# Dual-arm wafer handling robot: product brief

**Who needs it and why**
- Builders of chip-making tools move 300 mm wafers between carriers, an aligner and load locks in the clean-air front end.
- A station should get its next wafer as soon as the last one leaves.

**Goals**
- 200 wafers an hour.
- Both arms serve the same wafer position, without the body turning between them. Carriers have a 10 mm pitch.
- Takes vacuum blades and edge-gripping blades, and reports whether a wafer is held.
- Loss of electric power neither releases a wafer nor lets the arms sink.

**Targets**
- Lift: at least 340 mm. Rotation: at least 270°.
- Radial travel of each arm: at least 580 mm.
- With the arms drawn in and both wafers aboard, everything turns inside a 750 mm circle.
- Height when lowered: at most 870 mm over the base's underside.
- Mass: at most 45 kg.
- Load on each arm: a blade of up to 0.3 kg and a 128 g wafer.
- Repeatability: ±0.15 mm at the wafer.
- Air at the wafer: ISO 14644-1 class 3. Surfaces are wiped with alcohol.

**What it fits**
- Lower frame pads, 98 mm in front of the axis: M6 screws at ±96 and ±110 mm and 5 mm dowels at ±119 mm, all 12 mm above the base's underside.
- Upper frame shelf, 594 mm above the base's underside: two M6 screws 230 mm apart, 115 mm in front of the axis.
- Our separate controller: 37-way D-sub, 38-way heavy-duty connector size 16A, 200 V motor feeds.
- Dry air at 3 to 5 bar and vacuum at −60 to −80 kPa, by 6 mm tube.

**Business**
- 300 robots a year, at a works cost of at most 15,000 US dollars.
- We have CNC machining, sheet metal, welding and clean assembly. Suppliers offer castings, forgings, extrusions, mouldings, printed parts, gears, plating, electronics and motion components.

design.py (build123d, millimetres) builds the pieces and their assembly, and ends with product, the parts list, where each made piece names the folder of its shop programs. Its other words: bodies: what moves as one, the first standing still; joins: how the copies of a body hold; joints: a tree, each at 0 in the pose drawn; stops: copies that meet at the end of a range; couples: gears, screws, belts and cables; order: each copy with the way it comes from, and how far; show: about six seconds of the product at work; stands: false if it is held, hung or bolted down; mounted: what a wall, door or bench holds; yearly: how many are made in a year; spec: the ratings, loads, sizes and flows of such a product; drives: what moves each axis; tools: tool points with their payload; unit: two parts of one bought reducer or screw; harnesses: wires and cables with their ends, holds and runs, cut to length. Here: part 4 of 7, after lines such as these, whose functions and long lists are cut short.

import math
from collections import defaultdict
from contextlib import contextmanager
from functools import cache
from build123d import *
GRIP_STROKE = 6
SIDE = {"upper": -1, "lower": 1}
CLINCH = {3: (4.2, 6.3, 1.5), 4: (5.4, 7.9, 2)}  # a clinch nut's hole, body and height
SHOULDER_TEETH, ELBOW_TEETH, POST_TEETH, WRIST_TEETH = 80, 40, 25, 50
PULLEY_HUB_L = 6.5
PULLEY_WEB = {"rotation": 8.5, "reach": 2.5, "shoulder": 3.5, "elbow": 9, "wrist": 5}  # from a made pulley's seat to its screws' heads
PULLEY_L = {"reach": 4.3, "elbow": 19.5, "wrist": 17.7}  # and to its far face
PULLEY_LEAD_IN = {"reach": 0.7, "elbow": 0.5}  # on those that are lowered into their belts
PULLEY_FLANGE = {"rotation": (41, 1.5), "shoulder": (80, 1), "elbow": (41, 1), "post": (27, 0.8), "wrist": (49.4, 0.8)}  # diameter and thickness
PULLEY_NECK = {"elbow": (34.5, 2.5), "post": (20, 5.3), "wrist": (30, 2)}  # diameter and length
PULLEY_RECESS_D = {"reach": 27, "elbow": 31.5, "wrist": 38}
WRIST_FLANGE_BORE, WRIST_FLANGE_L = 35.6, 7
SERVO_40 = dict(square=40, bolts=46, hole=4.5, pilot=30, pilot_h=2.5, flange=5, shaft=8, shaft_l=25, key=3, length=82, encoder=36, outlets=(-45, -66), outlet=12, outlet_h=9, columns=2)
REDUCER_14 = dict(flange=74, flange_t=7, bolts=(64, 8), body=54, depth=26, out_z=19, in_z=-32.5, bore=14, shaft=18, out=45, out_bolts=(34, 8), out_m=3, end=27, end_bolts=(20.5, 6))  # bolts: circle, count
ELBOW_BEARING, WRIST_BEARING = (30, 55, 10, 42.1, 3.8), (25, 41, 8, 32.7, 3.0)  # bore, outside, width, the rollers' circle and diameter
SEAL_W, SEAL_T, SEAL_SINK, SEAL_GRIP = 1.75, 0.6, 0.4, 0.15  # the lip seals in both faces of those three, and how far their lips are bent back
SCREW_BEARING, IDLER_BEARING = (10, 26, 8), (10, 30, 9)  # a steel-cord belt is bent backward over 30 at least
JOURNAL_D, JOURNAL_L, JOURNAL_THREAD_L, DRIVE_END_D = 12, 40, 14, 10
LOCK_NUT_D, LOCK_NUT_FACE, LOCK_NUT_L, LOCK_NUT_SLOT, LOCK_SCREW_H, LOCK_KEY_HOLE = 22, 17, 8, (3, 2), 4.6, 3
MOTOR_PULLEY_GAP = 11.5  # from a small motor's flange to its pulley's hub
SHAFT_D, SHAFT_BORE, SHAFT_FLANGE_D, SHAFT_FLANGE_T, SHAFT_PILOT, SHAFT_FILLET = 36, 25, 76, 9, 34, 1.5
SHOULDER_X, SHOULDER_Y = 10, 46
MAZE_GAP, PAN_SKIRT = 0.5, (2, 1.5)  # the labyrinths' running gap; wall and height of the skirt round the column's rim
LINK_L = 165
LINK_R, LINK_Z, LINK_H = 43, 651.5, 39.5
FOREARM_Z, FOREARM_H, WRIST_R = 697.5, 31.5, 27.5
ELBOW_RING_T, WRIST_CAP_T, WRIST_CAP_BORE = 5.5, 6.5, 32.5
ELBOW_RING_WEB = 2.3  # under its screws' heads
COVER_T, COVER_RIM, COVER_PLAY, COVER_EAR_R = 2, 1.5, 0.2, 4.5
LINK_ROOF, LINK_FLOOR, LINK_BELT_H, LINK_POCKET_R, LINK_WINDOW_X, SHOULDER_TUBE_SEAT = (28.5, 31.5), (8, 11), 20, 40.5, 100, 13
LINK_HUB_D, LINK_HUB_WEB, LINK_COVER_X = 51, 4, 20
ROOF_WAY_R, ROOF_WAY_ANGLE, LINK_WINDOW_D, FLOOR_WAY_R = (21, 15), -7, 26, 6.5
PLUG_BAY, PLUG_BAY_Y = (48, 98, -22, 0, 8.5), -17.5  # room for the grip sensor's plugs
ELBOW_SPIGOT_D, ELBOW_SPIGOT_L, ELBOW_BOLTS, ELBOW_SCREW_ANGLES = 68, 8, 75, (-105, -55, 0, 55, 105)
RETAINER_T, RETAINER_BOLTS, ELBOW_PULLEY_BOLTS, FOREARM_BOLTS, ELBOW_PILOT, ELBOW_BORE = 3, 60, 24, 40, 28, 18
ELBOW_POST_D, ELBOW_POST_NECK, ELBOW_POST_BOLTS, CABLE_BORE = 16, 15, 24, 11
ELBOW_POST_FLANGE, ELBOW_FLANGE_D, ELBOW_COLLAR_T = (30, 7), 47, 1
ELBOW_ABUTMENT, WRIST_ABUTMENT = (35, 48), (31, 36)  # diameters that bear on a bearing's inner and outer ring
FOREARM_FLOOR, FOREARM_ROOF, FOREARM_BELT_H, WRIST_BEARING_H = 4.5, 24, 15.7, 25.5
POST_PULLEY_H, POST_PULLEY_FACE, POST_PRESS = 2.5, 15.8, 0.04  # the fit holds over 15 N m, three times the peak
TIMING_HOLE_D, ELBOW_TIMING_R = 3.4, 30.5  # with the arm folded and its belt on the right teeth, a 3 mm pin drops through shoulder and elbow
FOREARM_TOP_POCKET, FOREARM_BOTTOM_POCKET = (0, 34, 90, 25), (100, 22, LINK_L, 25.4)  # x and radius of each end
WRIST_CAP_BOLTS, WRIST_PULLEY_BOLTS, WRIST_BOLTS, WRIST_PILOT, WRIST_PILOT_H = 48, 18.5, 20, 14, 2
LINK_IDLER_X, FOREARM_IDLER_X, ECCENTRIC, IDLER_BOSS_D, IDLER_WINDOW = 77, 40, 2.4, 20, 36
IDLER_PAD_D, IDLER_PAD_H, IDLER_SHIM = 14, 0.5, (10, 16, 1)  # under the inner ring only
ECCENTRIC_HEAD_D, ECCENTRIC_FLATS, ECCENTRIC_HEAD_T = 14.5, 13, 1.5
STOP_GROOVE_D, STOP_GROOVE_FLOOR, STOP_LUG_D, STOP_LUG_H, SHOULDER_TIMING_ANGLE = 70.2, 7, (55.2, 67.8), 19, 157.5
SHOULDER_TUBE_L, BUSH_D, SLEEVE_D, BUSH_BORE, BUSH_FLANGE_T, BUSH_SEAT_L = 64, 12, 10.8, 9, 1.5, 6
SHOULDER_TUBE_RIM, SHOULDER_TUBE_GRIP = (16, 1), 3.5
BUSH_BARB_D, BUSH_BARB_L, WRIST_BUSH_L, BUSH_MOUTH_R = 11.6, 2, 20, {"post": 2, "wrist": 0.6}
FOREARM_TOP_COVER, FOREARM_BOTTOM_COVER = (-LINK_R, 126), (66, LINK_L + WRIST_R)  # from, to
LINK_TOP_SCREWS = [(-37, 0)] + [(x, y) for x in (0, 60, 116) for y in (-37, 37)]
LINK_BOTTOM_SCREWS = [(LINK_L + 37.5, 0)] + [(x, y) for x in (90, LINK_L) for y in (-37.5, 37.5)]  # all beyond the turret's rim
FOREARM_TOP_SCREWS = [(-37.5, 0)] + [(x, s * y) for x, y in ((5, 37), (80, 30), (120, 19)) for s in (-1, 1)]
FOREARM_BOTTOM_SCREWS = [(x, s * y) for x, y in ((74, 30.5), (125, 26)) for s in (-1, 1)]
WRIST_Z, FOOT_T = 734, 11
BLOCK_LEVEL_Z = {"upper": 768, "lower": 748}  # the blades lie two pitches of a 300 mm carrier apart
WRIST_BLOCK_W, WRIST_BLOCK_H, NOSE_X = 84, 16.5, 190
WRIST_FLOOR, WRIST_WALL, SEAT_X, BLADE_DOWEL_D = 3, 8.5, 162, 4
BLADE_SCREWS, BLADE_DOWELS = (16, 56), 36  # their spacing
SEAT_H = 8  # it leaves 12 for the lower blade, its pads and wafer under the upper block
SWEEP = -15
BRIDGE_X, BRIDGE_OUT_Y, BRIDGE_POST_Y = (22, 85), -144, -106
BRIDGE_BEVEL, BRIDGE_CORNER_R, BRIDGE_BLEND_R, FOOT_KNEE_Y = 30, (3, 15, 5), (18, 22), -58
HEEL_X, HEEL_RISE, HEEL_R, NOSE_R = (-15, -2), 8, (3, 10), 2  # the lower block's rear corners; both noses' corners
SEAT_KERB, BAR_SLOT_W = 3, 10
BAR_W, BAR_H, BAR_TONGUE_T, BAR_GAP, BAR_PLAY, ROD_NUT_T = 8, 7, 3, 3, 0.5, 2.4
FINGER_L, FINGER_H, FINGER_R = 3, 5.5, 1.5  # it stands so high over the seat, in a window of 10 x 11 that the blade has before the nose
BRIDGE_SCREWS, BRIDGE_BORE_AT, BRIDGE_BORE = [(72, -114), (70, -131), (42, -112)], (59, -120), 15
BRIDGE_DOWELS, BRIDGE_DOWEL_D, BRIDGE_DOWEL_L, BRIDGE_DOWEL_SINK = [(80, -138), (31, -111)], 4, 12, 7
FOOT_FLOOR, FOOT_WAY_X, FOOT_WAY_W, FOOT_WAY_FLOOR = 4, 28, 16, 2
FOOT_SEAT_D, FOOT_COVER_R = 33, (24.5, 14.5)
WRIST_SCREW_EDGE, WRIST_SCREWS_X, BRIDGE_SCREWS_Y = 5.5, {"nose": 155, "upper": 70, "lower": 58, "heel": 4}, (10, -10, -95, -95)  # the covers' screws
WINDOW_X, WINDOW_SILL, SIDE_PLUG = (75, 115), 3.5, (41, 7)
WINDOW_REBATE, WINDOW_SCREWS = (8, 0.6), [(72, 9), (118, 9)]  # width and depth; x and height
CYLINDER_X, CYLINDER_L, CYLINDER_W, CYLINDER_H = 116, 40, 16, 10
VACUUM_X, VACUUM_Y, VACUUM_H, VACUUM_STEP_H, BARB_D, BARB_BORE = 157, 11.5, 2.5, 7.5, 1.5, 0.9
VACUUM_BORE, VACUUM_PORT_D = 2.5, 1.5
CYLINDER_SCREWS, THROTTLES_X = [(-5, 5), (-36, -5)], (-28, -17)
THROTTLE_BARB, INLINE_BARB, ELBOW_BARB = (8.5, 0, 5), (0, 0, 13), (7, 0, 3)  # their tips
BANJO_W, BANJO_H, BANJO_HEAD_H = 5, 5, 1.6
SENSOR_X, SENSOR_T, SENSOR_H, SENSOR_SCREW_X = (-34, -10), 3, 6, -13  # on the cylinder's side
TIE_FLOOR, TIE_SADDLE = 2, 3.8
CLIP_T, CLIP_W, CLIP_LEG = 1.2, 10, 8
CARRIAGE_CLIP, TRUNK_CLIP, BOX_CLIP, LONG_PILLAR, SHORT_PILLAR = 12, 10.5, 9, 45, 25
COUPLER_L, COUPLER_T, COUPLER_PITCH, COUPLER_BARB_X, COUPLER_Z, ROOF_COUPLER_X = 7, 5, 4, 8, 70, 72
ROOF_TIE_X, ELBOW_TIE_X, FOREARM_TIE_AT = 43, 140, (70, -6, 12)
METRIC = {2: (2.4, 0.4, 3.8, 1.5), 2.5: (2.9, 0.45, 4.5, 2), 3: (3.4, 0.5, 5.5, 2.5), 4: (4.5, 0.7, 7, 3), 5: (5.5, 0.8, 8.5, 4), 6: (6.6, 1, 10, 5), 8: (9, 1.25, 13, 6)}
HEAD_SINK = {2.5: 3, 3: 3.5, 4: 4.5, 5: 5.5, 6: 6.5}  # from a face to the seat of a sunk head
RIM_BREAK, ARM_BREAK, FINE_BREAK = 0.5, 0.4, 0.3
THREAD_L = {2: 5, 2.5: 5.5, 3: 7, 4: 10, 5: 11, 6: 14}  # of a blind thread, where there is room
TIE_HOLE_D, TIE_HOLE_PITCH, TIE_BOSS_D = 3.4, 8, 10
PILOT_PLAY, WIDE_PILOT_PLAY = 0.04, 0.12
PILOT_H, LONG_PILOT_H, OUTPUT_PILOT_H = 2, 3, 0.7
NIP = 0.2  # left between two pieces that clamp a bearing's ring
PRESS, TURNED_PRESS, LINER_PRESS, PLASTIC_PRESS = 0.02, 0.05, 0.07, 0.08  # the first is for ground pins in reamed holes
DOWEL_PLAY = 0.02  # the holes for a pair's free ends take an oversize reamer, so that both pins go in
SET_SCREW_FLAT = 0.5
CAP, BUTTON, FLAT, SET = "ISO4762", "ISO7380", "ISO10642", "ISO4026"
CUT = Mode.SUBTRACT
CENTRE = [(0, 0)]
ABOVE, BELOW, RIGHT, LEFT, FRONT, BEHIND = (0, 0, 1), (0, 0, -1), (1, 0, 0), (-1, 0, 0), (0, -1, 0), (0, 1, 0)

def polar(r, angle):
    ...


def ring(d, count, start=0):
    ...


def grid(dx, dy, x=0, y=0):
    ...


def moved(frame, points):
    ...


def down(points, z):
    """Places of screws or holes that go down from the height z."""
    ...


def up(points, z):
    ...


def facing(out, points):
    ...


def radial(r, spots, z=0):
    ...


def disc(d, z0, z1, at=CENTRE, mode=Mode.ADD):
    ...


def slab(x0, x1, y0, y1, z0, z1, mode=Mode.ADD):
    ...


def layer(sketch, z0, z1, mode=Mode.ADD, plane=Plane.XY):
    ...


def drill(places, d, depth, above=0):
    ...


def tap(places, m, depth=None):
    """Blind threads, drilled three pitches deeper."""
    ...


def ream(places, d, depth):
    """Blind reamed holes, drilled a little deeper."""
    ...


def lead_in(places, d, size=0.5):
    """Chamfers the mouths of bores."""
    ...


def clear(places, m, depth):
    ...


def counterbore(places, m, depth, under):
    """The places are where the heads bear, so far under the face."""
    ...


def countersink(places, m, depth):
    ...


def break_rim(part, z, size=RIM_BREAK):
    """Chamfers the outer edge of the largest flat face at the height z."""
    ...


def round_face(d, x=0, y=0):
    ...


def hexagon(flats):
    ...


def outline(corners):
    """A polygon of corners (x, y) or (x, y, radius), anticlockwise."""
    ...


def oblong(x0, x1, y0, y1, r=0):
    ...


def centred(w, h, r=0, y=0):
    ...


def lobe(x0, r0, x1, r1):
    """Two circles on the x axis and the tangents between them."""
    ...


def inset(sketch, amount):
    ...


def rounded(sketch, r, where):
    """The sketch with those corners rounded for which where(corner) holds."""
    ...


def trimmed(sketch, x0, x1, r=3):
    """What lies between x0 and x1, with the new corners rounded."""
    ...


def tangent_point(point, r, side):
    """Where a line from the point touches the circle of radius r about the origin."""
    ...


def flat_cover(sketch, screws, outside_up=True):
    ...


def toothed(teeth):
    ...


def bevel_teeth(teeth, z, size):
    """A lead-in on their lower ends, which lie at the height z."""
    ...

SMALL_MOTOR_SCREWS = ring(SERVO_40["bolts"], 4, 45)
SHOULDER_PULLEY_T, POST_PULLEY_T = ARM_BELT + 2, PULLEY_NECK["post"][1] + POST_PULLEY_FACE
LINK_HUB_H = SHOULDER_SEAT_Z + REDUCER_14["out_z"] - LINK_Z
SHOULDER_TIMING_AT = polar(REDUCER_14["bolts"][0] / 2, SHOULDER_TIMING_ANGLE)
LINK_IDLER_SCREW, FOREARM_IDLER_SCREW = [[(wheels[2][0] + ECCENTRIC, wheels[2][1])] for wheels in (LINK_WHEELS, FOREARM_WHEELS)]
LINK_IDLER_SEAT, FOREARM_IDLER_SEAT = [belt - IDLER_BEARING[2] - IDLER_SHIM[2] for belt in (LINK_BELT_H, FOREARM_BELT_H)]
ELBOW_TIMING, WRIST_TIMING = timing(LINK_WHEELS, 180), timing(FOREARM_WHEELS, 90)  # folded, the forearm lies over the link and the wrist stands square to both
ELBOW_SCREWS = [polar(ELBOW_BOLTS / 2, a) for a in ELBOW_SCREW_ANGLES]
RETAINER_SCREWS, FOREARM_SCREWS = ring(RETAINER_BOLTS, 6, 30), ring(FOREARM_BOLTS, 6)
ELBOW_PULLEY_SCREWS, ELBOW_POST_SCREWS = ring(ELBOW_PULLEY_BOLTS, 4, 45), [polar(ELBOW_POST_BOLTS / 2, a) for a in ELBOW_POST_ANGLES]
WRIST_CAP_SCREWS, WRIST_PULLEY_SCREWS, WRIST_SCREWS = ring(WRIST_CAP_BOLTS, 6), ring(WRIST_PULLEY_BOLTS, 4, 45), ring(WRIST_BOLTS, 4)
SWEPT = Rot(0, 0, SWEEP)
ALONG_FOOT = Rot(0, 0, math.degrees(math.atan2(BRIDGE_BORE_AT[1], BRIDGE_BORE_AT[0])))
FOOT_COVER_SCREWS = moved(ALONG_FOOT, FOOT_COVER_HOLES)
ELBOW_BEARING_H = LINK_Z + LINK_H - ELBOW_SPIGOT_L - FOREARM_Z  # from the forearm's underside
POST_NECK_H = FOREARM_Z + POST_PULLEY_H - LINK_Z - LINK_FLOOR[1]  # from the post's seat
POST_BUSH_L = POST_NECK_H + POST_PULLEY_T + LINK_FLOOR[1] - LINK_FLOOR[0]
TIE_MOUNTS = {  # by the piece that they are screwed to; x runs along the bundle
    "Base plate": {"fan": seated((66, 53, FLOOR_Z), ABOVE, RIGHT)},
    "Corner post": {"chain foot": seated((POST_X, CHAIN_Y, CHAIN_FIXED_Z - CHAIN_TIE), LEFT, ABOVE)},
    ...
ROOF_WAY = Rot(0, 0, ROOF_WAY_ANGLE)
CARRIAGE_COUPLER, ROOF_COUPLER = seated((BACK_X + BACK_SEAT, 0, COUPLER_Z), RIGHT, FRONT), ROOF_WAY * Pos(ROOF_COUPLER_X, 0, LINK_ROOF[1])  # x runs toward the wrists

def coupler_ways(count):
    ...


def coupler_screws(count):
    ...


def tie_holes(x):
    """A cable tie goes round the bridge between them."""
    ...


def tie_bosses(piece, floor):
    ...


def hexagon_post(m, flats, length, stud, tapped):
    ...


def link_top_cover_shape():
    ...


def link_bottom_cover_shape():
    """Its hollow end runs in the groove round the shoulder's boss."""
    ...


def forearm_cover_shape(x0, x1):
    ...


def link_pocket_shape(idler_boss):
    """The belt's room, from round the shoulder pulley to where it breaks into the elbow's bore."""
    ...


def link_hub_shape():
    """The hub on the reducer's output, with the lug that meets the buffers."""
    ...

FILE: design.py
def make_lower_link():
    """Open below at the shoulder and above at the elbow."""
    elbow, idler = [(LINK_L, 0)], Pos(*LINK_IDLER_SCREW[0]) * Rot(0, 0, 90)
    with BuildPart() as link:
        layer(lobe(0, LINK_R, LINK_L, LINK_R), 0, LINK_H)
        break_rim(link, 0, ARM_BREAK)
        layer(round_face(2 * LINK_R, LINK_L) - round_face(2 * (LINK_R - COVER_RIM), LINK_L), LINK_H, LINK_H + ELBOW_RING_T)  # skirt round the elbow housing
        layer(link_top_cover_shape(), LINK_H - COVER_T, LINK_H, CUT)
        layer(link_bottom_cover_shape(), 0, COVER_T, CUT)
        layer(link_pocket_shape(idler * lobe(0, IDLER_BOSS_D / 2, LINK_R, IDLER_BOSS_D / 2)), 0, LINK_ROOF[0], CUT)
        disc(IDLER_WINDOW, LINK_IDLER_SEAT, LINK_H, LINK_IDLER_SCREW, CUT)  # the tensioner is set from above
        layer(link_hub_shape(), STOP_LUG_H, LINK_ROOF[0])
        disc(STOP_LUG_D[0], 0, LINK_HUB_H - OUTPUT_PILOT_H, mode=CUT)
        disc(REDUCER_14["out"] + PILOT_PLAY, 0, LINK_HUB_H, mode=CUT)  # pilot on the reducer's output
        disc(ELBOW_SPIGOT_D, LINK_FLOOR[1], LINK_H, elbow, CUT)
        lead_in(down(elbow, LINK_H), ELBOW_SPIGOT_D)
        layer(ROOF_WAY * (lobe(0, ROOF_WAY_R[0], LINK_WINDOW_X, ROOF_WAY_R[1]) + oblong(*PLUG_BAY)), LINK_ROOF[1], LINK_H, CUT)  # the tubes' way over the roof
        disc(LINK_WINDOW_D, *LINK_ROOF, moved(ROOF_WAY, [(LINK_WINDOW_X, 0)]), CUT)  # down between the belt's runs
        layer(lobe(LINK_WINDOW_X, FLOOR_WAY_R, LINK_L, FLOOR_WAY_R), 0, LINK_FLOOR[0], CUT)  # and under the elbow
        disc(TIE_HOLE_D, *LINK_ROOF, moved(ROOF_WAY, tie_holes(ROOF_TIE_X)), CUT)
        disc(TIE_HOLE_D, *LINK_FLOOR, tie_holes(ELBOW_TIE_X), CUT)
        disc(2.5, *LINK_ROOF, moved(ROOF_COUPLER, coupler_screws(3)), CUT)
        disc(TIMING_HOLE_D, LINK_ROOF[0], LINK_H, [SHOULDER_TIMING_AT], CUT)
        disc(SHOULDER_TUBE_SEAT, 0, LINK_H, mode=CUT)
        drill(up(CENTRE, LINK_HUB_H), REDUCER_14["shaft"] + 2, 1.5)
        counterbore(down(ring(*REDUCER_14["out_bolts"]), LINK_HUB_H + LINK_HUB_WEB), 3, LINK_HUB_WEB, LINK_H)
        disc(3, 0, LINK_IDLER_SEAT, LINK_IDLER_SCREW, CUT)
        disc(ELBOW_POST_D, 0, LINK_FLOOR[1], elbow, CUT)
        countersink(up(moved(Pos(LINK_L, 0), ELBOW_POST_SCREWS), COVER_T), 3, LINK_FLOOR[1])
        tap(down(moved(Pos(LINK_L, 0), ELBOW_SCREWS), LINK_H), 3, 8)
        tap(down(LINK_TOP_SCREWS, LINK_H - COVER_T) + up(LINK_BOTTOM_SCREWS, COVER_T), 2.5)
    return link.part


def make_link_top_cover():
    return flat_cover(link_top_cover_shape(), LINK_TOP_SCREWS)


def make_link_bottom_cover():
    return flat_cover(link_bottom_cover_shape(), LINK_BOTTOM_SCREWS, outside_up=False)


def make_shoulder_cable_tube():
    """Lines the reducer's spinning bore; its rim's underside lies on z = 0."""
    rim_d, rim_t = SHOULDER_TUBE_RIM
    with BuildPart() as tube:
        disc(SHOULDER_TUBE_SEAT - 0.2, -SHOULDER_TUBE_L, 0)
        disc(SHOULDER_TUBE_SEAT + TURNED_PRESS, -SHOULDER_TUBE_GRIP, 0)
        with Locations((0, 0, -SHOULDER_TUBE_GRIP - 0.5)):
            Cone(SHOULDER_TUBE_SEAT / 2 - 0.1, (SHOULDER_TUBE_SEAT + TURNED_PRESS) / 2, 1)
        disc(rim_d, 0, rim_t)
        disc(CABLE_BORE, -SHOULDER_TUBE_L, rim_t, mode=CUT)
        lead_in(down(CENTRE, rim_t), CABLE_BORE, rim_t)
    return tube.part


def make_tensioner_eccentric():
    """A box spanner turns it about its screw, which then clamps it; its head's underside lies on z = 0."""
    length = 2 * IDLER_BEARING[2] + IDLER_SHIM[2] - NIP
    with BuildPart() as eccentric:
        disc(IDLER_BEARING[0], -length, 0)
        layer(round_face(ECCENTRIC_HEAD_D) & hexagon(ECCENTRIC_FLATS), 0, ECCENTRIC_HEAD_T)
        clear(down([(ECCENTRIC, 0)], ECCENTRIC_HEAD_T), 3, length + ECCENTRIC_HEAD_T)
    return eccentric.part


def make_elbow_housing():
    """Its seat on the lower link lies on z = 0; the bearing's split ring stands proud of its end, for the retainer to clamp."""
    end = NIP - ELBOW_SPIGOT_L
    with BuildPart() as housing:
        disc(2 * (LINK_R - COVER_RIM - COVER_PLAY), 0, ELBOW_RING_T)
        disc(ELBOW_SPIGOT_D - PILOT_PLAY, end, 0)
        break_rim(housing, ELBOW_RING_T, ARM_BREAK)
        break_rim(housing, end)
        disc(ELBOW_BEARING[1], end, ELBOW_BEARING[2] - ELBOW_SPIGOT_L, mode=CUT)
        disc(ELBOW_ABUTMENT[1], 0, ELBOW_RING_T, mode=CUT)
        counterbore(down(ELBOW_SCREWS, ELBOW_RING_WEB), 3, ELBOW_RING_WEB, ELBOW_RING_T)
        tap(up(RETAINER_SCREWS, end), 2.5, 6)
        drill(down([(ELBOW_TIMING_R, 0)], ELBOW_RING_T), TIMING_HOLE_D, ELBOW_RING_T)
    return housing.part


def make_elbow_retainer():
    with BuildPart() as retainer:
        layer(round_face(ELBOW_SPIGOT_D - 0.5) - round_face(ELBOW_ABUTMENT[1]), 0, RETAINER_T)
        countersink(up(RETAINER_SCREWS, 0), 2.5, RETAINER_T)
    return retainer.part


def make_elbow_shaft():
    """The forearm's seat lies on z = 0."""
    low, shoulder = ELBOW_BEARING_H + PILOT_H + NIP, ELBOW_BEARING_H + ELBOW_BEARING[2]
    with BuildPart() as shaft:
        disc(ELBOW_BEARING[0], low, shoulder)
        break_rim(shaft, low, FINE_BREAK)
        disc(ELBOW_ABUTMENT[0], shoulder, shoulder + ELBOW_COLLAR_T)
        disc(ELBOW_FLANGE_D, shoulder + ELBOW_COLLAR_T, 0)
        disc(ELBOW_PILOT - PILOT_PLAY, 0, PILOT_H)
        disc(ELBOW_BORE, low, PILOT_H, mode=CUT)
        disc(3, shoulder + ELBOW_COLLAR_T, 0, FOREARM_SCREWS, CUT)
        tap(up(ELBOW_PULLEY_SCREWS, low), 3, 6.5)
    return shaft.part


def make_elbow_pulley():
    """It clamps its flange against the bearing's inner ring, which lies on z = 0."""
    length, web, top = PULLEY_L["elbow"], PULLEY_WEB["elbow"], -PULLEY_NECK["elbow"][1] - PULLEY_FLANGE["elbow"][1]
    with BuildPart() as pulley:
        layer(toothed(ELBOW_TEETH), -length, top)
        bevel_teeth(ELBOW_TEETH, -length, PULLEY_LEAD_IN["elbow"])
        disc(ELBOW_BEARING[0], top, PILOT_H)
        disc(ELBOW_BORE, -length, PILOT_H, mode=CUT)
        disc(PULLEY_RECESS_D["elbow"], -length, -web, mode=CUT)  # room for the screws' heads
        clear(up(moved(Rot(0, 0, ELBOW_TIMING), ELBOW_PULLEY_SCREWS), -web), 3, web + PILOT_H)
    return pulley.part


def make_elbow_flange():
    (neck_d, neck_l), (flange_d, flange_t) = PULLEY_NECK["elbow"], PULLEY_FLANGE["elbow"]
    with BuildPart() as flange:
        disc(flange_d, -neck_l - flange_t, -neck_l)
        disc(neck_d, -neck_l, 0)
        disc(ELBOW_BEARING[0] + WIDE_PILOT_PLAY, -neck_l - flange_t, 0, mode=CUT)
    return flange.part


def make_elbow_post():
    """Fast on the lower link, it reaches up into the forearm; its flange's seat lies on z = 0."""
    neck, top = POST_NECK_H, POST_NECK_H + POST_PULLEY_T
    low, (flange_d, flange_t) = LINK_FLOOR[0] - LINK_FLOOR[1], ELBOW_POST_FLANGE
    with BuildPart() as post:
        disc(ELBOW_POST_D - PILOT_PLAY, low, neck)
        disc(flange_d, 0, flange_t)
        fillet(post.edges().filter_by(GeomType.CIRCLE).filter_by_position(Axis.Z, flange_t, flange_t).sort_by(SortBy.RADIUS)[0], SHAFT_FILLET)
        disc(ELBOW_POST_NECK + POST_PRESS, neck, top)
        break_rim(post, top, FINE_BREAK)
        disc(CABLE_BORE, low, top, mode=CUT)
        bush_seat(top)
        disc(BUSH_D, low, low + BUSH_BARB_L + 0.3, mode=CUT)  # step for the bush's barb
        slab(ELBOW_POST_NECK / 2 - SET_SCREW_FLAT, ELBOW_POST_NECK, -ELBOW_POST_NECK, ELBOW_POST_NECK, neck + 0.5, neck + PULLEY_NECK["post"][1], CUT)  # flat for the set screw that backs the fit
        disc(3, 0, flange_t, moved(Rot(0, 0, 180), ELBOW_POST_SCREWS), CUT)  # the flat faces the shoulder
    return post.part


def make_post_pulley():
    hub_d, hub_l = PULLEY_NECK["post"]
    with BuildPart() as pulley:
        disc(hub_d, 0, hub_l)
        layer(toothed(POST_TEETH), hub_l, POST_PULLEY_T)
        disc(ELBOW_POST_NECK, 0, POST_PULLEY_T, mode=CUT)
        clear(radial(hub_d / 2, [(0, hub_l / 2)]), 3, hub_d / 3)
    return pulley.part


def make_post_flange():
    """A collar on the post pulley's hub; its set screw passes through the hub to the post's flat."""
    (hub_d, hub_l), flange_d = PULLEY_NECK["post"], PULLEY_FLANGE["post"][0]
    with BuildPart() as flange:
        layer(round_face(flange_d) - round_face(hub_d + WIDE_PILOT_PLAY), 0, hub_l)
        drill(radial(flange_d / 2, [(0, hub_l / 2)]), 3, flange_d / 3)
    return flange.part


def bush_seat(top):
    drill(down(CENTRE, top), BUSH_D, BUSH_SEAT_L + 1)
    lead_in(down(CENTRE, top), BUSH_D, FINE_BREAK)


def tube_bush(flange_d, flange_t, length, mouth_r):
    """Keeps the air tubes off the metal where they twist; it is pressed in next to its flange, whose underside lies on z = 0."""
    with BuildPart() as bush:
        disc(BUSH_D + PLASTIC_PRESS, -BUSH_SEAT_L, 0)
        break_rim(bush, -BUSH_SEAT_L, 0.3)
        disc(SLEEVE_D, -length, 0)
        disc(flange_d, 0, flange_t)
        disc(BUSH_BORE, -length, flange_t, mode=CUT)
        for end, r in ((0, 0.6), (-1, mouth_r)):
            fillet(bush.faces().sort_by(Axis.Z)[end].inner_wires()[0].edges(), r)
    return bush.part


def make_post_bush():
    """Its flange also keeps the belt on the post pulley, so a barb at its far end holds it down."""
    with BuildPart() as bush:
        add(tube_bush(*PULLEY_FLANGE["post"], POST_BUSH_L, BUSH_MOUTH_R["post"]))
        with BuildSketch(Plane.XZ):
            with Locations((SLEEVE_D / 2, -POST_BUSH_L)):
                rise = (BUSH_BARB_D - SLEEVE_D) / 2
                Polygon((0, 0), (rise, BUSH_BARB_L / 2), (rise, BUSH_BARB_L), (0, BUSH_BARB_L), align=None)
        revolve(axis=Axis.Z)
    return bush.part


def make_wrist_bush():
    return tube_bush(WRIST_PILOT - 0.4, BUSH_FLANGE_T, WRIST_BUSH_L, BUSH_MOUTH_R["wrist"])


def make_forearm():
    """Open above at the elbow and below at the wrist; the belt passes where the two pockets meet."""
    wrist, seat = [(LINK_L, 0)], FOREARM_H - COVER_T
    with BuildPart() as forearm:
        layer(lobe(0, LINK_R, LINK_L, WRIST_R), 0, FOREARM_H)
        break_rim(forearm, 0, ARM_BREAK)
        break_rim(forearm, FOREARM_H, ARM_BREAK)
        slab(LINK_L - WRIST_R - 1, 2 * LINK_L, -LINK_R, LINK_R, seat, FOREARM_H, CUT)  # step for the wrist cap
        layer(forearm_cover_shape(*FOREARM_TOP_COVER), seat, FOREARM_H, CUT)
        layer(forearm_cover_shape(*FOREARM_BOTTOM_COVER), 0, COVER_T, CUT)
        layer(lobe(*FOREARM_TOP_POCKET), FOREARM_FLOOR, FOREARM_H, CUT)
        disc(IDLER_WINDOW, FOREARM_FLOOR, FOREARM_H, FOREARM_IDLER_SCREW, CUT)
        layer(lobe(*FOREARM_BOTTOM_POCKET), 0, FOREARM_ROOF, CUT)
        disc(ELBOW_PILOT, 0, FOREARM_FLOOR, mode=CUT)
        countersink(down(FOREARM_SCREWS, FOREARM_FLOOR), 3, FOREARM_FLOOR)
        disc(4, 0, FOREARM_FLOOR, [(-ELBOW_TIMING_R, 0)], CUT)  # the timing pin passes this thread, which is plugged afterward
        disc(IDLER_BOSS_D, FOREARM_FLOOR, FOREARM_IDLER_SEAT, FOREARM_IDLER_SCREW)
        disc(3, 0, FOREARM_IDLER_SEAT, FOREARM_IDLER_SCREW, CUT)
        tie_bosses("Forearm", FOREARM_FLOOR)
        disc(WRIST_ABUTMENT[1], 0, seat, wrist, CUT)
        disc(WRIST_BEARING[1], WRIST_BEARING_H, seat, wrist, CUT)
        lead_in(down(wrist, seat), WRIST_BEARING[1])
        tap(down(moved(Pos(LINK_L, 0), WRIST_CAP_SCREWS), seat), 2.5, 6)
        tap(down(FOREARM_TOP_SCREWS, seat) + up(FOREARM_BOTTOM_SCREWS, COVER_T), 2.5)
    return forearm.part


def make_forearm_top_cover():
    return flat_cover(forearm_cover_shape(*FOREARM_TOP_COVER), FOREARM_TOP_SCREWS)


def make_forearm_bottom_cover():
    return flat_cover(forearm_cover_shape(*FOREARM_BOTTOM_COVER), FOREARM_BOTTOM_SCREWS, outside_up=False)


def make_wrist_cap():
    bearing_top = WRIST_BEARING_H + WRIST_BEARING[2] - FOREARM_H + COVER_T
    with BuildPart() as cap:
        disc(2 * WRIST_R, NIP, WRIST_CAP_T)
        chamfer(cap.edges().filter_by(GeomType.CIRCLE), ARM_BREAK)
        disc(WRIST_BEARING[1], 0, bearing_top, mode=CUT)  # clamps the bearing's outer ring
        disc(WRIST_ABUTMENT[1], 0, bearing_top + MAZE_GAP, mode=CUT)
        disc(WRIST_CAP_BORE, 0, WRIST_CAP_T, mode=CUT)
        counterbore(down(WRIST_CAP_SCREWS, WRIST_CAP_T - HEAD_SINK[2.5]), 2.5, WRIST_CAP_T, HEAD_SINK[2.5])
    return cap.part


def make_wrist_shaft():
    """The wrist's seat lies on z = 0."""
    bearing = FOREARM_Z + WRIST_BEARING_H - WRIST_Z
    low, shoulder = bearing + PILOT_H + NIP, bearing + WRIST_BEARING[2]
    with BuildPart() as shaft:
        disc(WRIST_BEARING[0], low, shoulder)
        break_rim(shaft, low, FINE_BREAK)
        disc(WRIST_ABUTMENT[0], shoulder, 0)
        disc(WRIST_PILOT - PILOT_PLAY, 0, WRIST_PILOT_H)
        disc(CABLE_BORE, low, WRIST_PILOT_H, mode=CUT)
        bush_seat(WRIST_PILOT_H)
        tap(up(WRIST_PULLEY_SCREWS, low), 3, 6)
        tap(down(WRIST_SCREWS, 0), 3, 6)
    return shaft.part


def make_wrist_pulley():
    """Its seat on the bearing's inner ring lies on z = 0."""
    length, web, (neck_d, neck_l) = PULLEY_L["wrist"], PULLEY_WEB["wrist"], PULLEY_NECK["wrist"]
    with BuildPart() as pulley:
        layer(toothed(WRIST_TEETH), -length, -neck_l)
        disc(neck_d, -neck_l, 0)
        disc(WRIST_BEARING[0], 0, PILOT_H)
        disc(CABLE_BORE, -length, PILOT_H, mode=CUT)
        disc(PULLEY_RECESS_D["wrist"], -length, -web, mode=CUT)  # room for the screws' heads and the tubes' bend
        clear(up(moved(Rot(0, 0, WRIST_TIMING), WRIST_PULLEY_SCREWS), -web), 3, web + PILOT_H)  # their play trims the heading by a degree each way
    return pulley.part


def make_wrist_flange():
    """It is pressed into the wrist pulley's recess, up to z = 0."""
    flange_d, flange_t = PULLEY_FLANGE["wrist"]
    with BuildPart() as flange:
        disc(flange_d, -flange_t, 0)
        disc(PULLEY_RECESS_D["wrist"] + LINER_PRESS, 0, WRIST_FLANGE_L)
        break_rim(flange, WRIST_FLANGE_L, FINE_BREAK)
        disc(WRIST_FLANGE_BORE, -flange_t, WRIST_FLANGE_L, mode=CUT)
        lead_in(up(CENTRE, -flange_t), WRIST_FLANGE_BORE)
    return flange.part


# ======== Wrists

def bridge_end():
    """The corners at the outer end of foot, post and bridge, before they are swept."""
    back, front = BRIDGE_X
    corners = [(back, BRIDGE_POST_Y - 2), (back + BRIDGE_BEVEL, BRIDGE_OUT_Y), (front, BRIDGE_OUT_Y)]
    return [(*corner, r) for corner, r in zip(corners, BRIDGE_CORNER_R)]


@cache
def foot_cover_shape():
    shape = ALONG_FOOT * lobe(0, FOOT_COVER_R[0], math.hypot(*BRIDGE_BORE_AT), FOOT_COVER_R[1]) & oblong(-NOSE_X, NOSE_X, BRIDGE_POST_Y, NOSE_X)
    return rounded(shape, 3, lambda v: abs(v.Y - BRIDGE_POST_Y) < 1e-3)


def make_bridge_foot():
    knee, half = (BRIDGE_X[1], FOOT_KNEE_Y), FOOT_WAY_W / 2
    corners = [tangent_point(bridge_end()[0][:2], WRIST_R, -1), *bridge_end(), (*knee, BRIDGE_CORNER_R[-1]), tangent_point(knee, WRIST_R, 1)]
    with BuildPart() as foot:
        layer(outline(corners) + round_face(2 * WRIST_R), 0, FOOT_T)
        layer(foot_cover_shape(), FOOT_T - COVER_T, FOOT_T, CUT)
        layer(ALONG_FOOT * lobe(0, half, FOOT_WAY_X, half) + round_face(FOOT_SEAT_D), FOOT_FLOOR, FOOT_T, CUT)  # seat of the screws
        layer(ALONG_FOOT * lobe(FOOT_WAY_X, half, math.hypot(*BRIDGE_BORE_AT), half), FOOT_WAY_FLOOR, FOOT_T, CUT)  # the tubes' way
        disc(WRIST_PILOT, 0, FOOT_FLOOR, mode=CUT)
        countersink(down(moved(SWEPT.inverse(), WRIST_SCREWS), FOOT_FLOOR), 3, FOOT_FLOOR)
        counterbore(up(BRIDGE_SCREWS, HEAD_SINK[4]), 4, FOOT_T, HEAD_SINK[4])
        ream(down(BRIDGE_DOWELS, FOOT_T), BRIDGE_DOWEL_D + DOWEL_PLAY, BRIDGE_DOWEL_L - BRIDGE_DOWEL_SINK + 1)
        tap(down(FOOT_COVER_SCREWS, FOOT_T - COVER_T), 2.5)
    return foot.part


def make_foot_cover():
    return flat_cover(foot_cover_shape(), FOOT_COVER_SCREWS)


def make_bridge_post():
    height = BLOCK_LEVEL_Z["upper"] - WRIST_Z - FOOT_T
    with BuildPart() as post:
        layer(outline([(BRIDGE_X[0], BRIDGE_POST_Y), *bridge_end(), (BRIDGE_X[1], BRIDGE_POST_Y)]), 0, height)
        break_rim(post, 0, FINE_BREAK)
        break_rim(post, height, FINE_BREAK)
        disc(BRIDGE_BORE, 0, height, [BRIDGE_BORE_AT], CUT)  # the tubes' way
        lead_in(up([BRIDGE_BORE_AT], 0), BRIDGE_BORE)
        disc(4, 0, height, BRIDGE_SCREWS, CUT)
        disc(BRIDGE_DOWEL_D - PRESS, 0, height, BRIDGE_DOWELS, CUT)
    return post.part


def make_wrist_spacer():
    height = BLOCK_LEVEL_Z["lower"] - WRIST_Z
    with BuildPart() as spacer:
        disc(2 * WRIST_R, 0, height)
        break_rim(spacer, 0, ARM_BREAK)
        disc(WRIST_PILOT - PILOT_PLAY, height, height + 1)
        disc(WRIST_PILOT, 0, WRIST_PILOT_H + BUSH_FLANGE_T + 0.5, mode=CUT)
        disc(CABLE_BORE, 0, height + 1, mode=CUT)
        clear(up(WRIST_SCREWS, 0), 3, height)
    return spacer.part


@cache
def wrist_block_shape(arm):
    middle = -SIDE[arm] * SHOULDER_Y
    near, far = middle - WRIST_BLOCK_W / 2, middle + WRIST_BLOCK_W / 2
    nose = [(NOSE_X, near, NOSE_R), (NOSE_X, far, NOSE_R)]
    if arm == "lower":
        heel = (HEEL_X[0], near + HEEL_RISE)
        shape = outline([*nose, (0, far), tangent_point(heel, WRIST_R, -1), (*heel, HEEL_R[0]), (HEEL_X[1], near, HEEL_R[1])]) + round_face(2 * WRIST_R)
        return rounded(shape, 6, lambda v: abs(v.Y - far) < 1e-3 and 0 < v.X < 2 * WRIST_R)
    cos, sin = polar(1, -SWEEP)
    end = [(*moved(SWEPT, [(x, y)])[0], r) for x, y, r in bridge_end()]
    return outline([*nose, ((BRIDGE_X[0] + far * sin) / cos, far, BRIDGE_BLEND_R[0]), *end, ((BRIDGE_X[1] + near * sin) / cos, near, BRIDGE_BLEND_R[1])])


@cache
def wrist_cover_shape(arm):
    return trimmed(inset(wrist_block_shape(arm), COVER_RIM), -NOSE_X, SEAT_X - COVER_RIM, 2)


def wrist_cover_screws(arm):
    middle, edge = -SIDE[arm] * SHOULDER_Y, WRIST_BLOCK_W / 2 - WRIST_SCREW_EDGE
    near, far, x = middle - edge, middle + edge, WRIST_SCREWS_X
    screws = [(x["nose"], near), (x["nose"], far)]
    if arm == "lower":
        return screws + [(x[arm], near), (x[arm], far), (x["heel"], near), (0, WRIST_R - WRIST_SCREW_EDGE)]
    sides = (BRIDGE_X[0] + WRIST_SCREW_EDGE, BRIDGE_X[1] - WRIST_SCREW_EDGE)
    return screws + [(x[arm], far)] + moved(SWEPT, zip(2 * sides, BRIDGE_SCREWS_Y))


def wrist_block(arm):
    middle, h = -SIDE[arm] * SHOULDER_Y, WRIST_BLOCK_H
    half, slot, seat_x = WRIST_BLOCK_W / 2 - SEAT_KERB, BAR_SLOT_W / 2, (SEAT_X + NOSE_X) / 2
    with BuildPart() as block:
        layer(wrist_block_shape(arm), 0, h)
        break_rim(block, 0, FINE_BREAK)
        layer(wrist_cover_shape(arm), h - COVER_T, h, CUT)
        layer(trimmed(inset(wrist_block_shape(arm), WRIST_WALL), -NOSE_X, SEAT_X - WRIST_WALL, 4), WRIST_FLOOR, h, CUT)
        layer(oblong(SEAT_X, NOSE_X + 5, middle - half, middle + half, SEAT_KERB), SEAT_H, h, CUT)  # the blade's seat
        slab(SEAT_X - 2 * WRIST_WALL, NOSE_X, middle - slot, middle + slot, WRIST_FLOOR, h, CUT)  # the push bar's slot
        layer(Pos(0, middle) * lobe(SEAT_X + slot, slot, NOSE_X, slot), 0, h, CUT)
        disc(3, 0, h, grid(*BLADE_SCREWS, seat_x, middle), CUT)  # the blade's screws
        ream(down([(seat_x, middle + s * BLADE_DOWELS / 2) for s in (-1, 1)], SEAT_H), BLADE_DOWEL_D, 5)  # and dowels
        y = middle + VACUUM_Y
        layer(oblong(VACUUM_X - 10, SEAT_X - COVER_RIM, middle, y + 5, 2), VACUUM_STEP_H, h, CUT)  # vacuum goes in at this step
        disc(VACUUM_BORE, VACUUM_H - 1, VACUUM_STEP_H, [(VACUUM_X, y)], CUT)
        disc(3, VACUUM_STEP_H - 4, VACUUM_STEP_H, [(VACUUM_X, y)], CUT)
        passage = facing(RIGHT, [(NOSE_X, y, VACUUM_H)])
        drill(passage, VACUUM_BORE, NOSE_X - VACUUM_X)
        tap(passage, 3, 5)
        disc(VACUUM_PORT_D, VACUUM_H, h, [(seat_x, y)], CUT)  # and out under the blade, which brings its own O-ring
        disc(2.5, 0, WRIST_FLOOR, moved(Pos(CYLINDER_X, middle), CYLINDER_SCREWS), CUT)
        tap(down(wrist_cover_screws(arm), h - COVER_T), 2.5)
        tie_bosses(f"{arm.title()} wrist block", WRIST_FLOOR)
    return block.part


def make_upper_wrist_block():
    first, second = [CYLINDER_X + x for x in THROTTLES_X]
    with BuildPart() as block:
        add(wrist_block("upper"))
        layer(oblong(first - 8, second + 8, SHOULDER_Y - WRIST_BLOCK_W / 2 + 2.5, SHOULDER_Y, 3), WRIST_FLOOR, WRIST_BLOCK_H, CUT)  # room for the throttles' tubes
        disc(BRIDGE_BORE, 0, WRIST_FLOOR, moved(SWEPT, [BRIDGE_BORE_AT]), CUT)
        lead_in(down(moved(SWEPT, [BRIDGE_BORE_AT]), WRIST_FLOOR), BRIDGE_BORE)
        clear(up(moved(SWEPT, BRIDGE_SCREWS), 0), 4, WRIST_FLOOR)
        ream(up(moved(SWEPT, BRIDGE_DOWELS), 0), BRIDGE_DOWEL_D + DOWEL_PLAY, BRIDGE_DOWEL_L - BRIDGE_DOWEL_SINK + 1)
    return block.part


def make_lower_wrist_block():
    side = -SHOULDER_Y - WRIST_BLOCK_W / 2
    with BuildPart() as block:
        add(wrist_block("lower"))
        disc(WRIST_PILOT, 0, 1.2, mode=CUT)
        disc(CABLE_BORE, 0, WRIST_FLOOR, mode=CUT)
        lead_in(down(CENTRE, WRIST_FLOOR), CABLE_BORE)
        clear(up(WRIST_SCREWS, 0), 3, WRIST_FLOOR)
        slab(*WINDOW_X, side, side + WRIST_WALL + 1, WINDOW_SILL, WRIST_BLOCK_H, CUT)  # window to the throttles
        slab(WINDOW_X[0] - WINDOW_REBATE[0], WINDOW_X[1] + WINDOW_REBATE[0], side, side + WINDOW_REBATE[1], WINDOW_SILL, WRIST_BLOCK_H, CUT)
        tap(facing(FRONT, [(x, side, z) for x, z in WINDOW_SCREWS]), 2)
        drill(facing(FRONT, [(SIDE_PLUG[0], side, SIDE_PLUG[1])]), 3, WRIST_WALL + 1)
    return block.part


def make_upper_wrist_cover():
    return flat_cover(wrist_cover_shape("upper"), wrist_cover_screws("upper"))


def make_lower_wrist_cover():
    return flat_cover(wrist_cover_shape("lower"), wrist_cover_screws("lower"))


def make_grip_cylinder():
    """The rod leaves along x at the origin."""
    with BuildPart() as cylinder:
        slab(-CYLINDER_L, 0, -CYLINDER_W / 2, CYLINDER_W / 2, -CYLINDER_H / 2, CYLINDER_H / 2)
        drill(facing(RIGHT, [(0, 0, 0)]), 3.05, 26)
        counterbore(down(CYLINDER_SCREWS, CYLINDER_H / 2 - HEAD_SINK[2.5]), 2.5, CYLINDER_H, HEAD_SINK[2.5])
        drill(facing(FRONT, [(x, -CYLINDER_W / 2, 0) for x in THROTTLES_X]), 3, 4)
        drill(facing(BEHIND, [(SENSOR_SCREW_X, CYLINDER_W / 2, 0)]), 2, 4)
    return cylinder.part


def make_grip_sensor():
    """It reads the piston's magnet. One output is taught with the bar drawn back, the other on a wafer's edge; with neither on, the bar is stuck or has missed."""
    side = CYLINDER_W / 2
    with BuildPart() as sensor:
        slab(*SENSOR_X, side, side + SENSOR_T, -SENSOR_H / 2, SENSOR_H / 2)
        clear(facing(BEHIND, [(SENSOR_SCREW_X, side + SENSOR_T, 0)]), 2, SENSOR_T)
    return sensor.part


def make_grip_cylinder_rod():
    """Drawn out, where its spring holds it; air draws it back and frees the wafer."""
    with BuildPart() as rod:
        layer(round_face(3), GRIP_STROKE - 26, GRIP_STROKE + BAR_GAP + THREAD_L[3], plane=Plane.YZ)
    return rod.part


def make_push_bar():
    """About the rod's axis, from its rear face. Its tongue runs under the blade's root, and its finger presses on the wafer's edge."""
    rear, half, low = CYLINDER_X + BAR_GAP, BAR_W / 2, -BAR_H / 2  # when it is drawn back
    tongue, finger = SEAT_X - GRIP_STROKE - BAR_PLAY - rear, NOSE_X + BAR_PLAY - rear
    tip, top = finger + FINGER_L, SEAT_H + FINGER_H - WRIST_FLOOR - CYLINDER_H / 2
    with BuildPart() as bar:
        layer(outline([(0, -half), (tip, -half, FINGER_R), (tip, half, FINGER_R), (0, half)]), low, top)
        slab(0, finger, -half, half, BAR_H / 2, top, CUT)
        slab(tongue, finger, -half, half, low + BAR_TONGUE_T, top, CUT)
        tap(facing(LEFT, [(0, 0, 0)]), 3)
    return bar.part


def make_throttle():
    """A miniature speed controller with an M3 stud, set through the lower wrist's window; its barb points along x."""
    with BuildPart() as throttle:
        disc(3, -3, 0)
        disc(8, 0, 10)
        disc(5, 10, 26)
        layer(hexagon(7), 23, 25)
        disc(7.5, 26, 31)
        break_rim(throttle, 31)
        slab(-0.5, 0.5, -4, 4, 30, 31, CUT)
        side_barb(*THROTTLE_BARB)
    return throttle.part

def make_inline_throttle():
    """Stud and barb lie in line; the slotted needle looks along x, and is set from above with the upper wrist's cover off."""
    with BuildPart() as throttle:
        disc(3, -3, 0)
        layer(centred(7, 7, 1), 0, 9)
        disc(BARB_D, 9, INLINE_BARB[2])
        layer(round_face(5, 0, 4.5), 0, 5.5, plane=Plane.YZ)
        slab(4.5, 5.5, -0.4, 0.4, 0, 9, CUT)
        disc(BARB_BORE, -3, INLINE_BARB[2], mode=CUT)
    return throttle.part


def make_barb_elbow():
    """A banjo: it stands still while its hollow screw is turned in."""
    z = ELBOW_BARB[2]
    with BuildPart() as elbow:
        layer(centred(BANJO_W, BANJO_W, 1), 0, BANJO_H)
        side_barb(*ELBOW_BARB)
        disc(3.05, 0, BANJO_H, mode=CUT)
        disc(4, z - 0.8, z + 0.8, mode=CUT)  # gallery round the screw
    return elbow.part


def make_banjo_screw():
    top = BANJO_H + BANJO_HEAD_H
    with BuildPart() as screw:
        disc(3, -3, BANJO_H)
        disc(BANJO_W, BANJO_H, top)
        layer(hexagon(2), BANJO_H, top, CUT)
        disc(1.4, -3, ELBOW_BARB[2] + 0.8, mode=CUT)
        layer(round_face(1.2, 0, ELBOW_BARB[2]), -2, 2, CUT, Plane.YZ)
    return screw.part


def side_barb(tip, y, z):
    """A barb for 2 mm tube, and the bore from it down through the stud."""
    layer(round_face(BARB_D, y, z), 0, tip, plane=Plane.YZ)
    layer(round_face(BARB_BORE, y, z), 0, tip, CUT, Plane.YZ)
    disc(1.4, -3, z + 1, mode=CUT)


# ======== What holds the wiring

def make_tie_mount():
    """A saddle along x; the tie passes across, under the bundle."""
    with BuildPart() as mount:
        layer(centred(8, 13, 1), 0, TIE_SADDLE + 1.5)
        layer(round_face(16, 0, TIE_SADDLE + 8), -4, 4, CUT, Plane.YZ)
        slab(-1.5, 1.5, -7, 7, TIE_FLOOR, TIE_FLOOR + 1.2, CUT)
        disc(5.8, TIE_FLOOR, 2 * TIE_SADDLE, mode=CUT)
        countersink(down(CENTRE, TIE_FLOOR), 2.5, TIE_FLOOR)
    return mount.part


def make_tube_coupler(count):
    """So many unions for 2 mm tube in one block; they lie along x."""
    with BuildPart() as coupler:
        layer(centred(COUPLER_L, 2 * coupler_screws(count)[1][1] + COUPLER_L, 1), 0, COUPLER_T)
        for y in coupler_ways(count):
            layer(round_face(BARB_D, y, COUPLER_T / 2), -COUPLER_BARB_X, COUPLER_BARB_X, plane=Plane.YZ)
            layer(round_face(BARB_BORE, y, COUPLER_T / 2), -COUPLER_BARB_X, COUPLER_BARB_X, CUT, Plane.YZ)
        countersink(down(coupler_screws(count), COUPLER_T), 2.5, COUPLER_T)
    return coupler.part


def clip_centre(d):
    """A P-clip's loop, from the foot of its screw hole."""
    return Pos(-d / 2 - CLIP_LEG, 0, d / 2 + CLIP_T)


def make_p_clip(d):
    """Drawn shut; the bundle runs along y."""
    x, _, z = clip_centre(d).position
    with BuildPart() as clip:
        layer(round_face(d + 2 * CLIP_T, x, z), -CLIP_W / 2, CLIP_W / 2, plane=Plane.XZ)
        layer(outline([(x, -CLIP_W / 2), (5, -CLIP_W / 2, 4), (5, CLIP_W / 2, 4), (x, CLIP_W / 2)]), 0, 2 * CLIP_T)  # both legs
        layer(round_face(d, x, z), -CLIP_W / 2, CLIP_W / 2, CUT, Plane.XZ)
        clear(up(CENTRE, 0), 4, 2 * CLIP_T)
    return clip.part


def make_pillar(length):
    return hexagon_post(4, 7, length, 8, 8)


# ======== Fasteners

def make_screw(standard, m, length):
    _, _, head, key = METRIC[m]
    with BuildPart() as screw:
        disc(m, -length, 0)
        break_rim(screw, -length, 0.12 * m)
        if standard == CAP:
            disc(head, 0, m)
            break_rim(screw, m, 0.1 * m)
            layer(hexagon(key), 0.45 * m, m, CUT)
        elif standard == BUTTON:
            with BuildSketch(Plane.XZ):
                with BuildLine():
                    Polyline((0.4 * m, 0.55 * m), (0, 0.55 * m), (0, 0), (0.95 * m, 0), (0.95 * m, 0.08 * m))
                    RadiusArc((0.95 * m, 0.08 * m), (0.4 * m, 0.55 * m), -m)
                make_face()
            revolve(axis=Axis.Z)
            layer(hexagon(0.65 * m), 0.2 * m, m, CUT)
        elif standard == FLAT:
            Cone(m / 2, 1.12 * m, 0.62 * m, align=(Align.CENTER, Align.CENTER, Align.MAX))
            layer(hexagon(0.63 * m), -0.44 * m, 0, CUT)
        else:
            layer(hexagon(m / 2), -0.5 * m, 0, CUT)
    return screw.part


def hexagon_nut(m, flats, height):
    with BuildPart() as nut:
        layer(hexagon(flats) - round_face(m), 0, height)
    return nut.part


def make_earth_nut():
    return hexagon_nut(4, 7, 3.2)


def make_rod_nut():
    return hexagon_nut(3, 5.5, ROD_NUT_T)


def make_lock_nut():
    """Its ground face lies on z = 0; three radial screws lock it on the thread."""
    width, depth = LOCK_NUT_SLOT
    screws = radial(LOCK_NUT_D / 2, [(120 * k, LOCK_SCREW_H) for k in range(3)])
    with BuildPart() as nut:
        disc(LOCK_NUT_D, 0, LOCK_NUT_L)
        break_rim(nut, 0, (LOCK_NUT_D - LOCK_NUT_FACE) / 2)
        disc(JOURNAL_D, 0, LOCK_NUT_L, mode=CUT)
        with PolarLocations(LOCK_NUT_D / 2, 3, 60):
            Box(2 * depth, width, 2 * LOCK_NUT_L, mode=CUT)  # spanner slots
        drill(screws, 4, 1)
        drill(screws, 2, 2)
    return nut.part


def make_clinch_nut(m):
    shank, body, height = CLINCH[m]
    with BuildPart() as nut:
        disc(body, 0, height)
        disc(shank, -0.9, 0)
        disc(m, -0.9, height, mode=CUT)
    return nut.part


def make_washer(bore, outside, thickness):
    with BuildPart() as washer:
        layer(round_face(outside) - round_face(bore), 0, thickness)
    return washer.part


def make_dowel_pin(d, length):
    with BuildPart() as pin:
        disc(d, 0, length)
        chamfer(pin.edges().filter_by(GeomType.CIRCLE), 0.5)
    return pin.part


# ======== Every copy's place and body, in the order of assembly

OVER = Rot(180, 0, 0)
SCREW_NAMES = {CAP: "Cap screw", BUTTON: "Button screw", FLAT: "Countersunk screw", SET: "Set screw"}
places, bodies, tie_mounts, joins, standard_screws, earth_screws, benches = defaultdict(list), defaultdict(list), defaultdict(list), [], {}, {}, [[]]


def copies(piece, body, at):
    names = []
    for place in at if isinstance(at, list) else [at]:
        places[piece].append(place)
        names.append(last(piece))
    bodies[body] += names
    return names


def last(piece):
    return f"{piece}-{len(places[piece])}"


def place_of(copy):
    piece, _, number = copy.rpartition("-")
    return places[piece][int(number) - 1]


def put(names, way=None, travel=60, then=()):
    """then: further moves outward, where the straight way is barred."""
    if then:
        benches[-1].append({"put": names, "path": [[v * travel for v in way], *then]})
    else:
        benches[-1].append({"put": names, "from": way, "travel": travel} if way else {"put": names})


def fit(piece, body, at, way=None, travel=60, joined=None):
    """One step; joined is (the piece that it is joined to, how)."""
    names = copies(piece, body, at)
    put(names, way, travel)
    if joined:
        joins.extend([name, last(joined[0]), joined[1]] for name in names)


def fit_unit(parts, at, way=None, travel=60):
    """The parts of one bought unit, each on its body, in one step."""
    put([name for piece, body in parts.items() for name in copies(piece, body, at)], way, travel)


def fit_bearing(name, outer, inner, at, way, travel=30):
    fit_unit({f"{name} outer ring": outer, f"{name} inner ring": inner}, at, way, travel)


def fit_sealed_bearing(name, width, outer, inner, at, way, travel=30, more=()):
    seals = copies(f"{name} seal", outer, [at * Pos(0, 0, z) for z in (SEAL_SINK, width - SEAL_SINK - SEAL_T)])
    turning = [copy for part in ("inner ring", *more) for copy in copies(f"{name} {part}", inner, at)]
    put(copies(f"{name} outer ring", outer, at) + turning + seals, way, travel)


def fit_belt(piece, body, at):
    benches[-1].append({"put": copies(piece, body, at), "in_place": "threaded"})  # it is endless, and is looped in slack


def swing_in(names, pivot, angle, slide):
    """It is slid in along the pivot's x, tilted about its y, and then swung home."""
    tilted = Plane(pivot * Rot(0, angle, 0))
    benches[-1].append({"put": names, "turn": {"at": tuple(tilted.origin), "axis": tuple(tilted.y_dir), "angle": angle}, "path": [tuple(tilted.x_dir * slide), (0, 0, -30)]})


def fasten(standard, m, length, body, at, frame=Location(), then=(), spare=2):
    """Every screw but those of covers, clips and the earth goes in with medium threadlocker."""
    piece, ways = f"{SCREW_NAMES[standard]} M{m}x{length}", defaultdict(list)
    standard_screws[piece] = {"bought": f"{standard} M{m}x{length}", "finish": "stainless steel"}
    for place in at:
        ways[tuple(round(v, 5) for v in Plane(frame * place).z_dir)].append(frame * place)
    for way, row in ways.items():
        put(copies(piece, body, row), way, length + spare, then)


@contextmanager
def built_aside(name, way, travel, then=()):
    benches.append([])
    yield
    steps = benches.pop()
    benches[-1].append({"group": name, "steps": steps})
    put([f"@{name}"], way, travel, then)


def fit_servo(name, body, at):
    """A small motor with its pulley, from below."""
    pulley = at * Pos(0, 0, MOTOR_PULLEY_GAP)
    with built_aside(name, BELOW, 40):
        fit_unit({"Servo motor": body, "Servo motor shaft": name}, at)
        fit("Motor pulley", name, pulley, ABOVE, 20)
        fasten(SET, 3, 4, name, radial(SERVO_40["shaft"] / 2 + 4, [(0, PULLEY_HUB_L / 2)]), pulley)
    fasten(CAP, 4, 12, body, up(SMALL_MOTOR_SCREWS, -SERVO_40["flange"]), at)


def fit_tensioner(name, body, at):
    """Two bearings on an eccentric; at lies in the belt's middle plane."""
    width = IDLER_BEARING[2]
    with built_aside(name, ABOVE, 40):
        fit("Tensioner eccentric", body, at * Pos(0, 0, width))
        for z in (0, -width):
            fit_bearing("Idler bearing", name, body, at * Pos(0, 0, z), BELOW)
        fit("Idler shim", body, at * Pos(0, 0, -width - IDLER_SHIM[2]), BELOW, 5)
    fasten(CAP, 3, 25, body, down([(ECCENTRIC, 0)], width + ECCENTRIC_HEAD_T), at)


def fit_tie_mounts(piece, body, frame=Location()):
    for name, seat in TIE_MOUNTS[piece].items():
        fit("Tie mount", body, frame * seat, tuple(Plane(frame * seat).z_dir), 8)
        fasten(FLAT, 2.5, 6, body, down(CENTRE, TIE_FLOOR), frame * seat)
        tie_mounts[name].append(last("Tie mount"))


def fit_clip(clip, pillar, body, seat):
    way, length = tuple(Plane(seat).z_dir), {"Long pillar": LONG_PILLAR, "Short pillar": SHORT_PILLAR}[pillar]
    fit(pillar, body, seat, way, 10)
    fit(clip, body, seat * Pos(0, 0, length), way, 5)
    fasten(BUTTON, 4, 8, body, down(CENTRE, length + 2 * CLIP_T), seat)
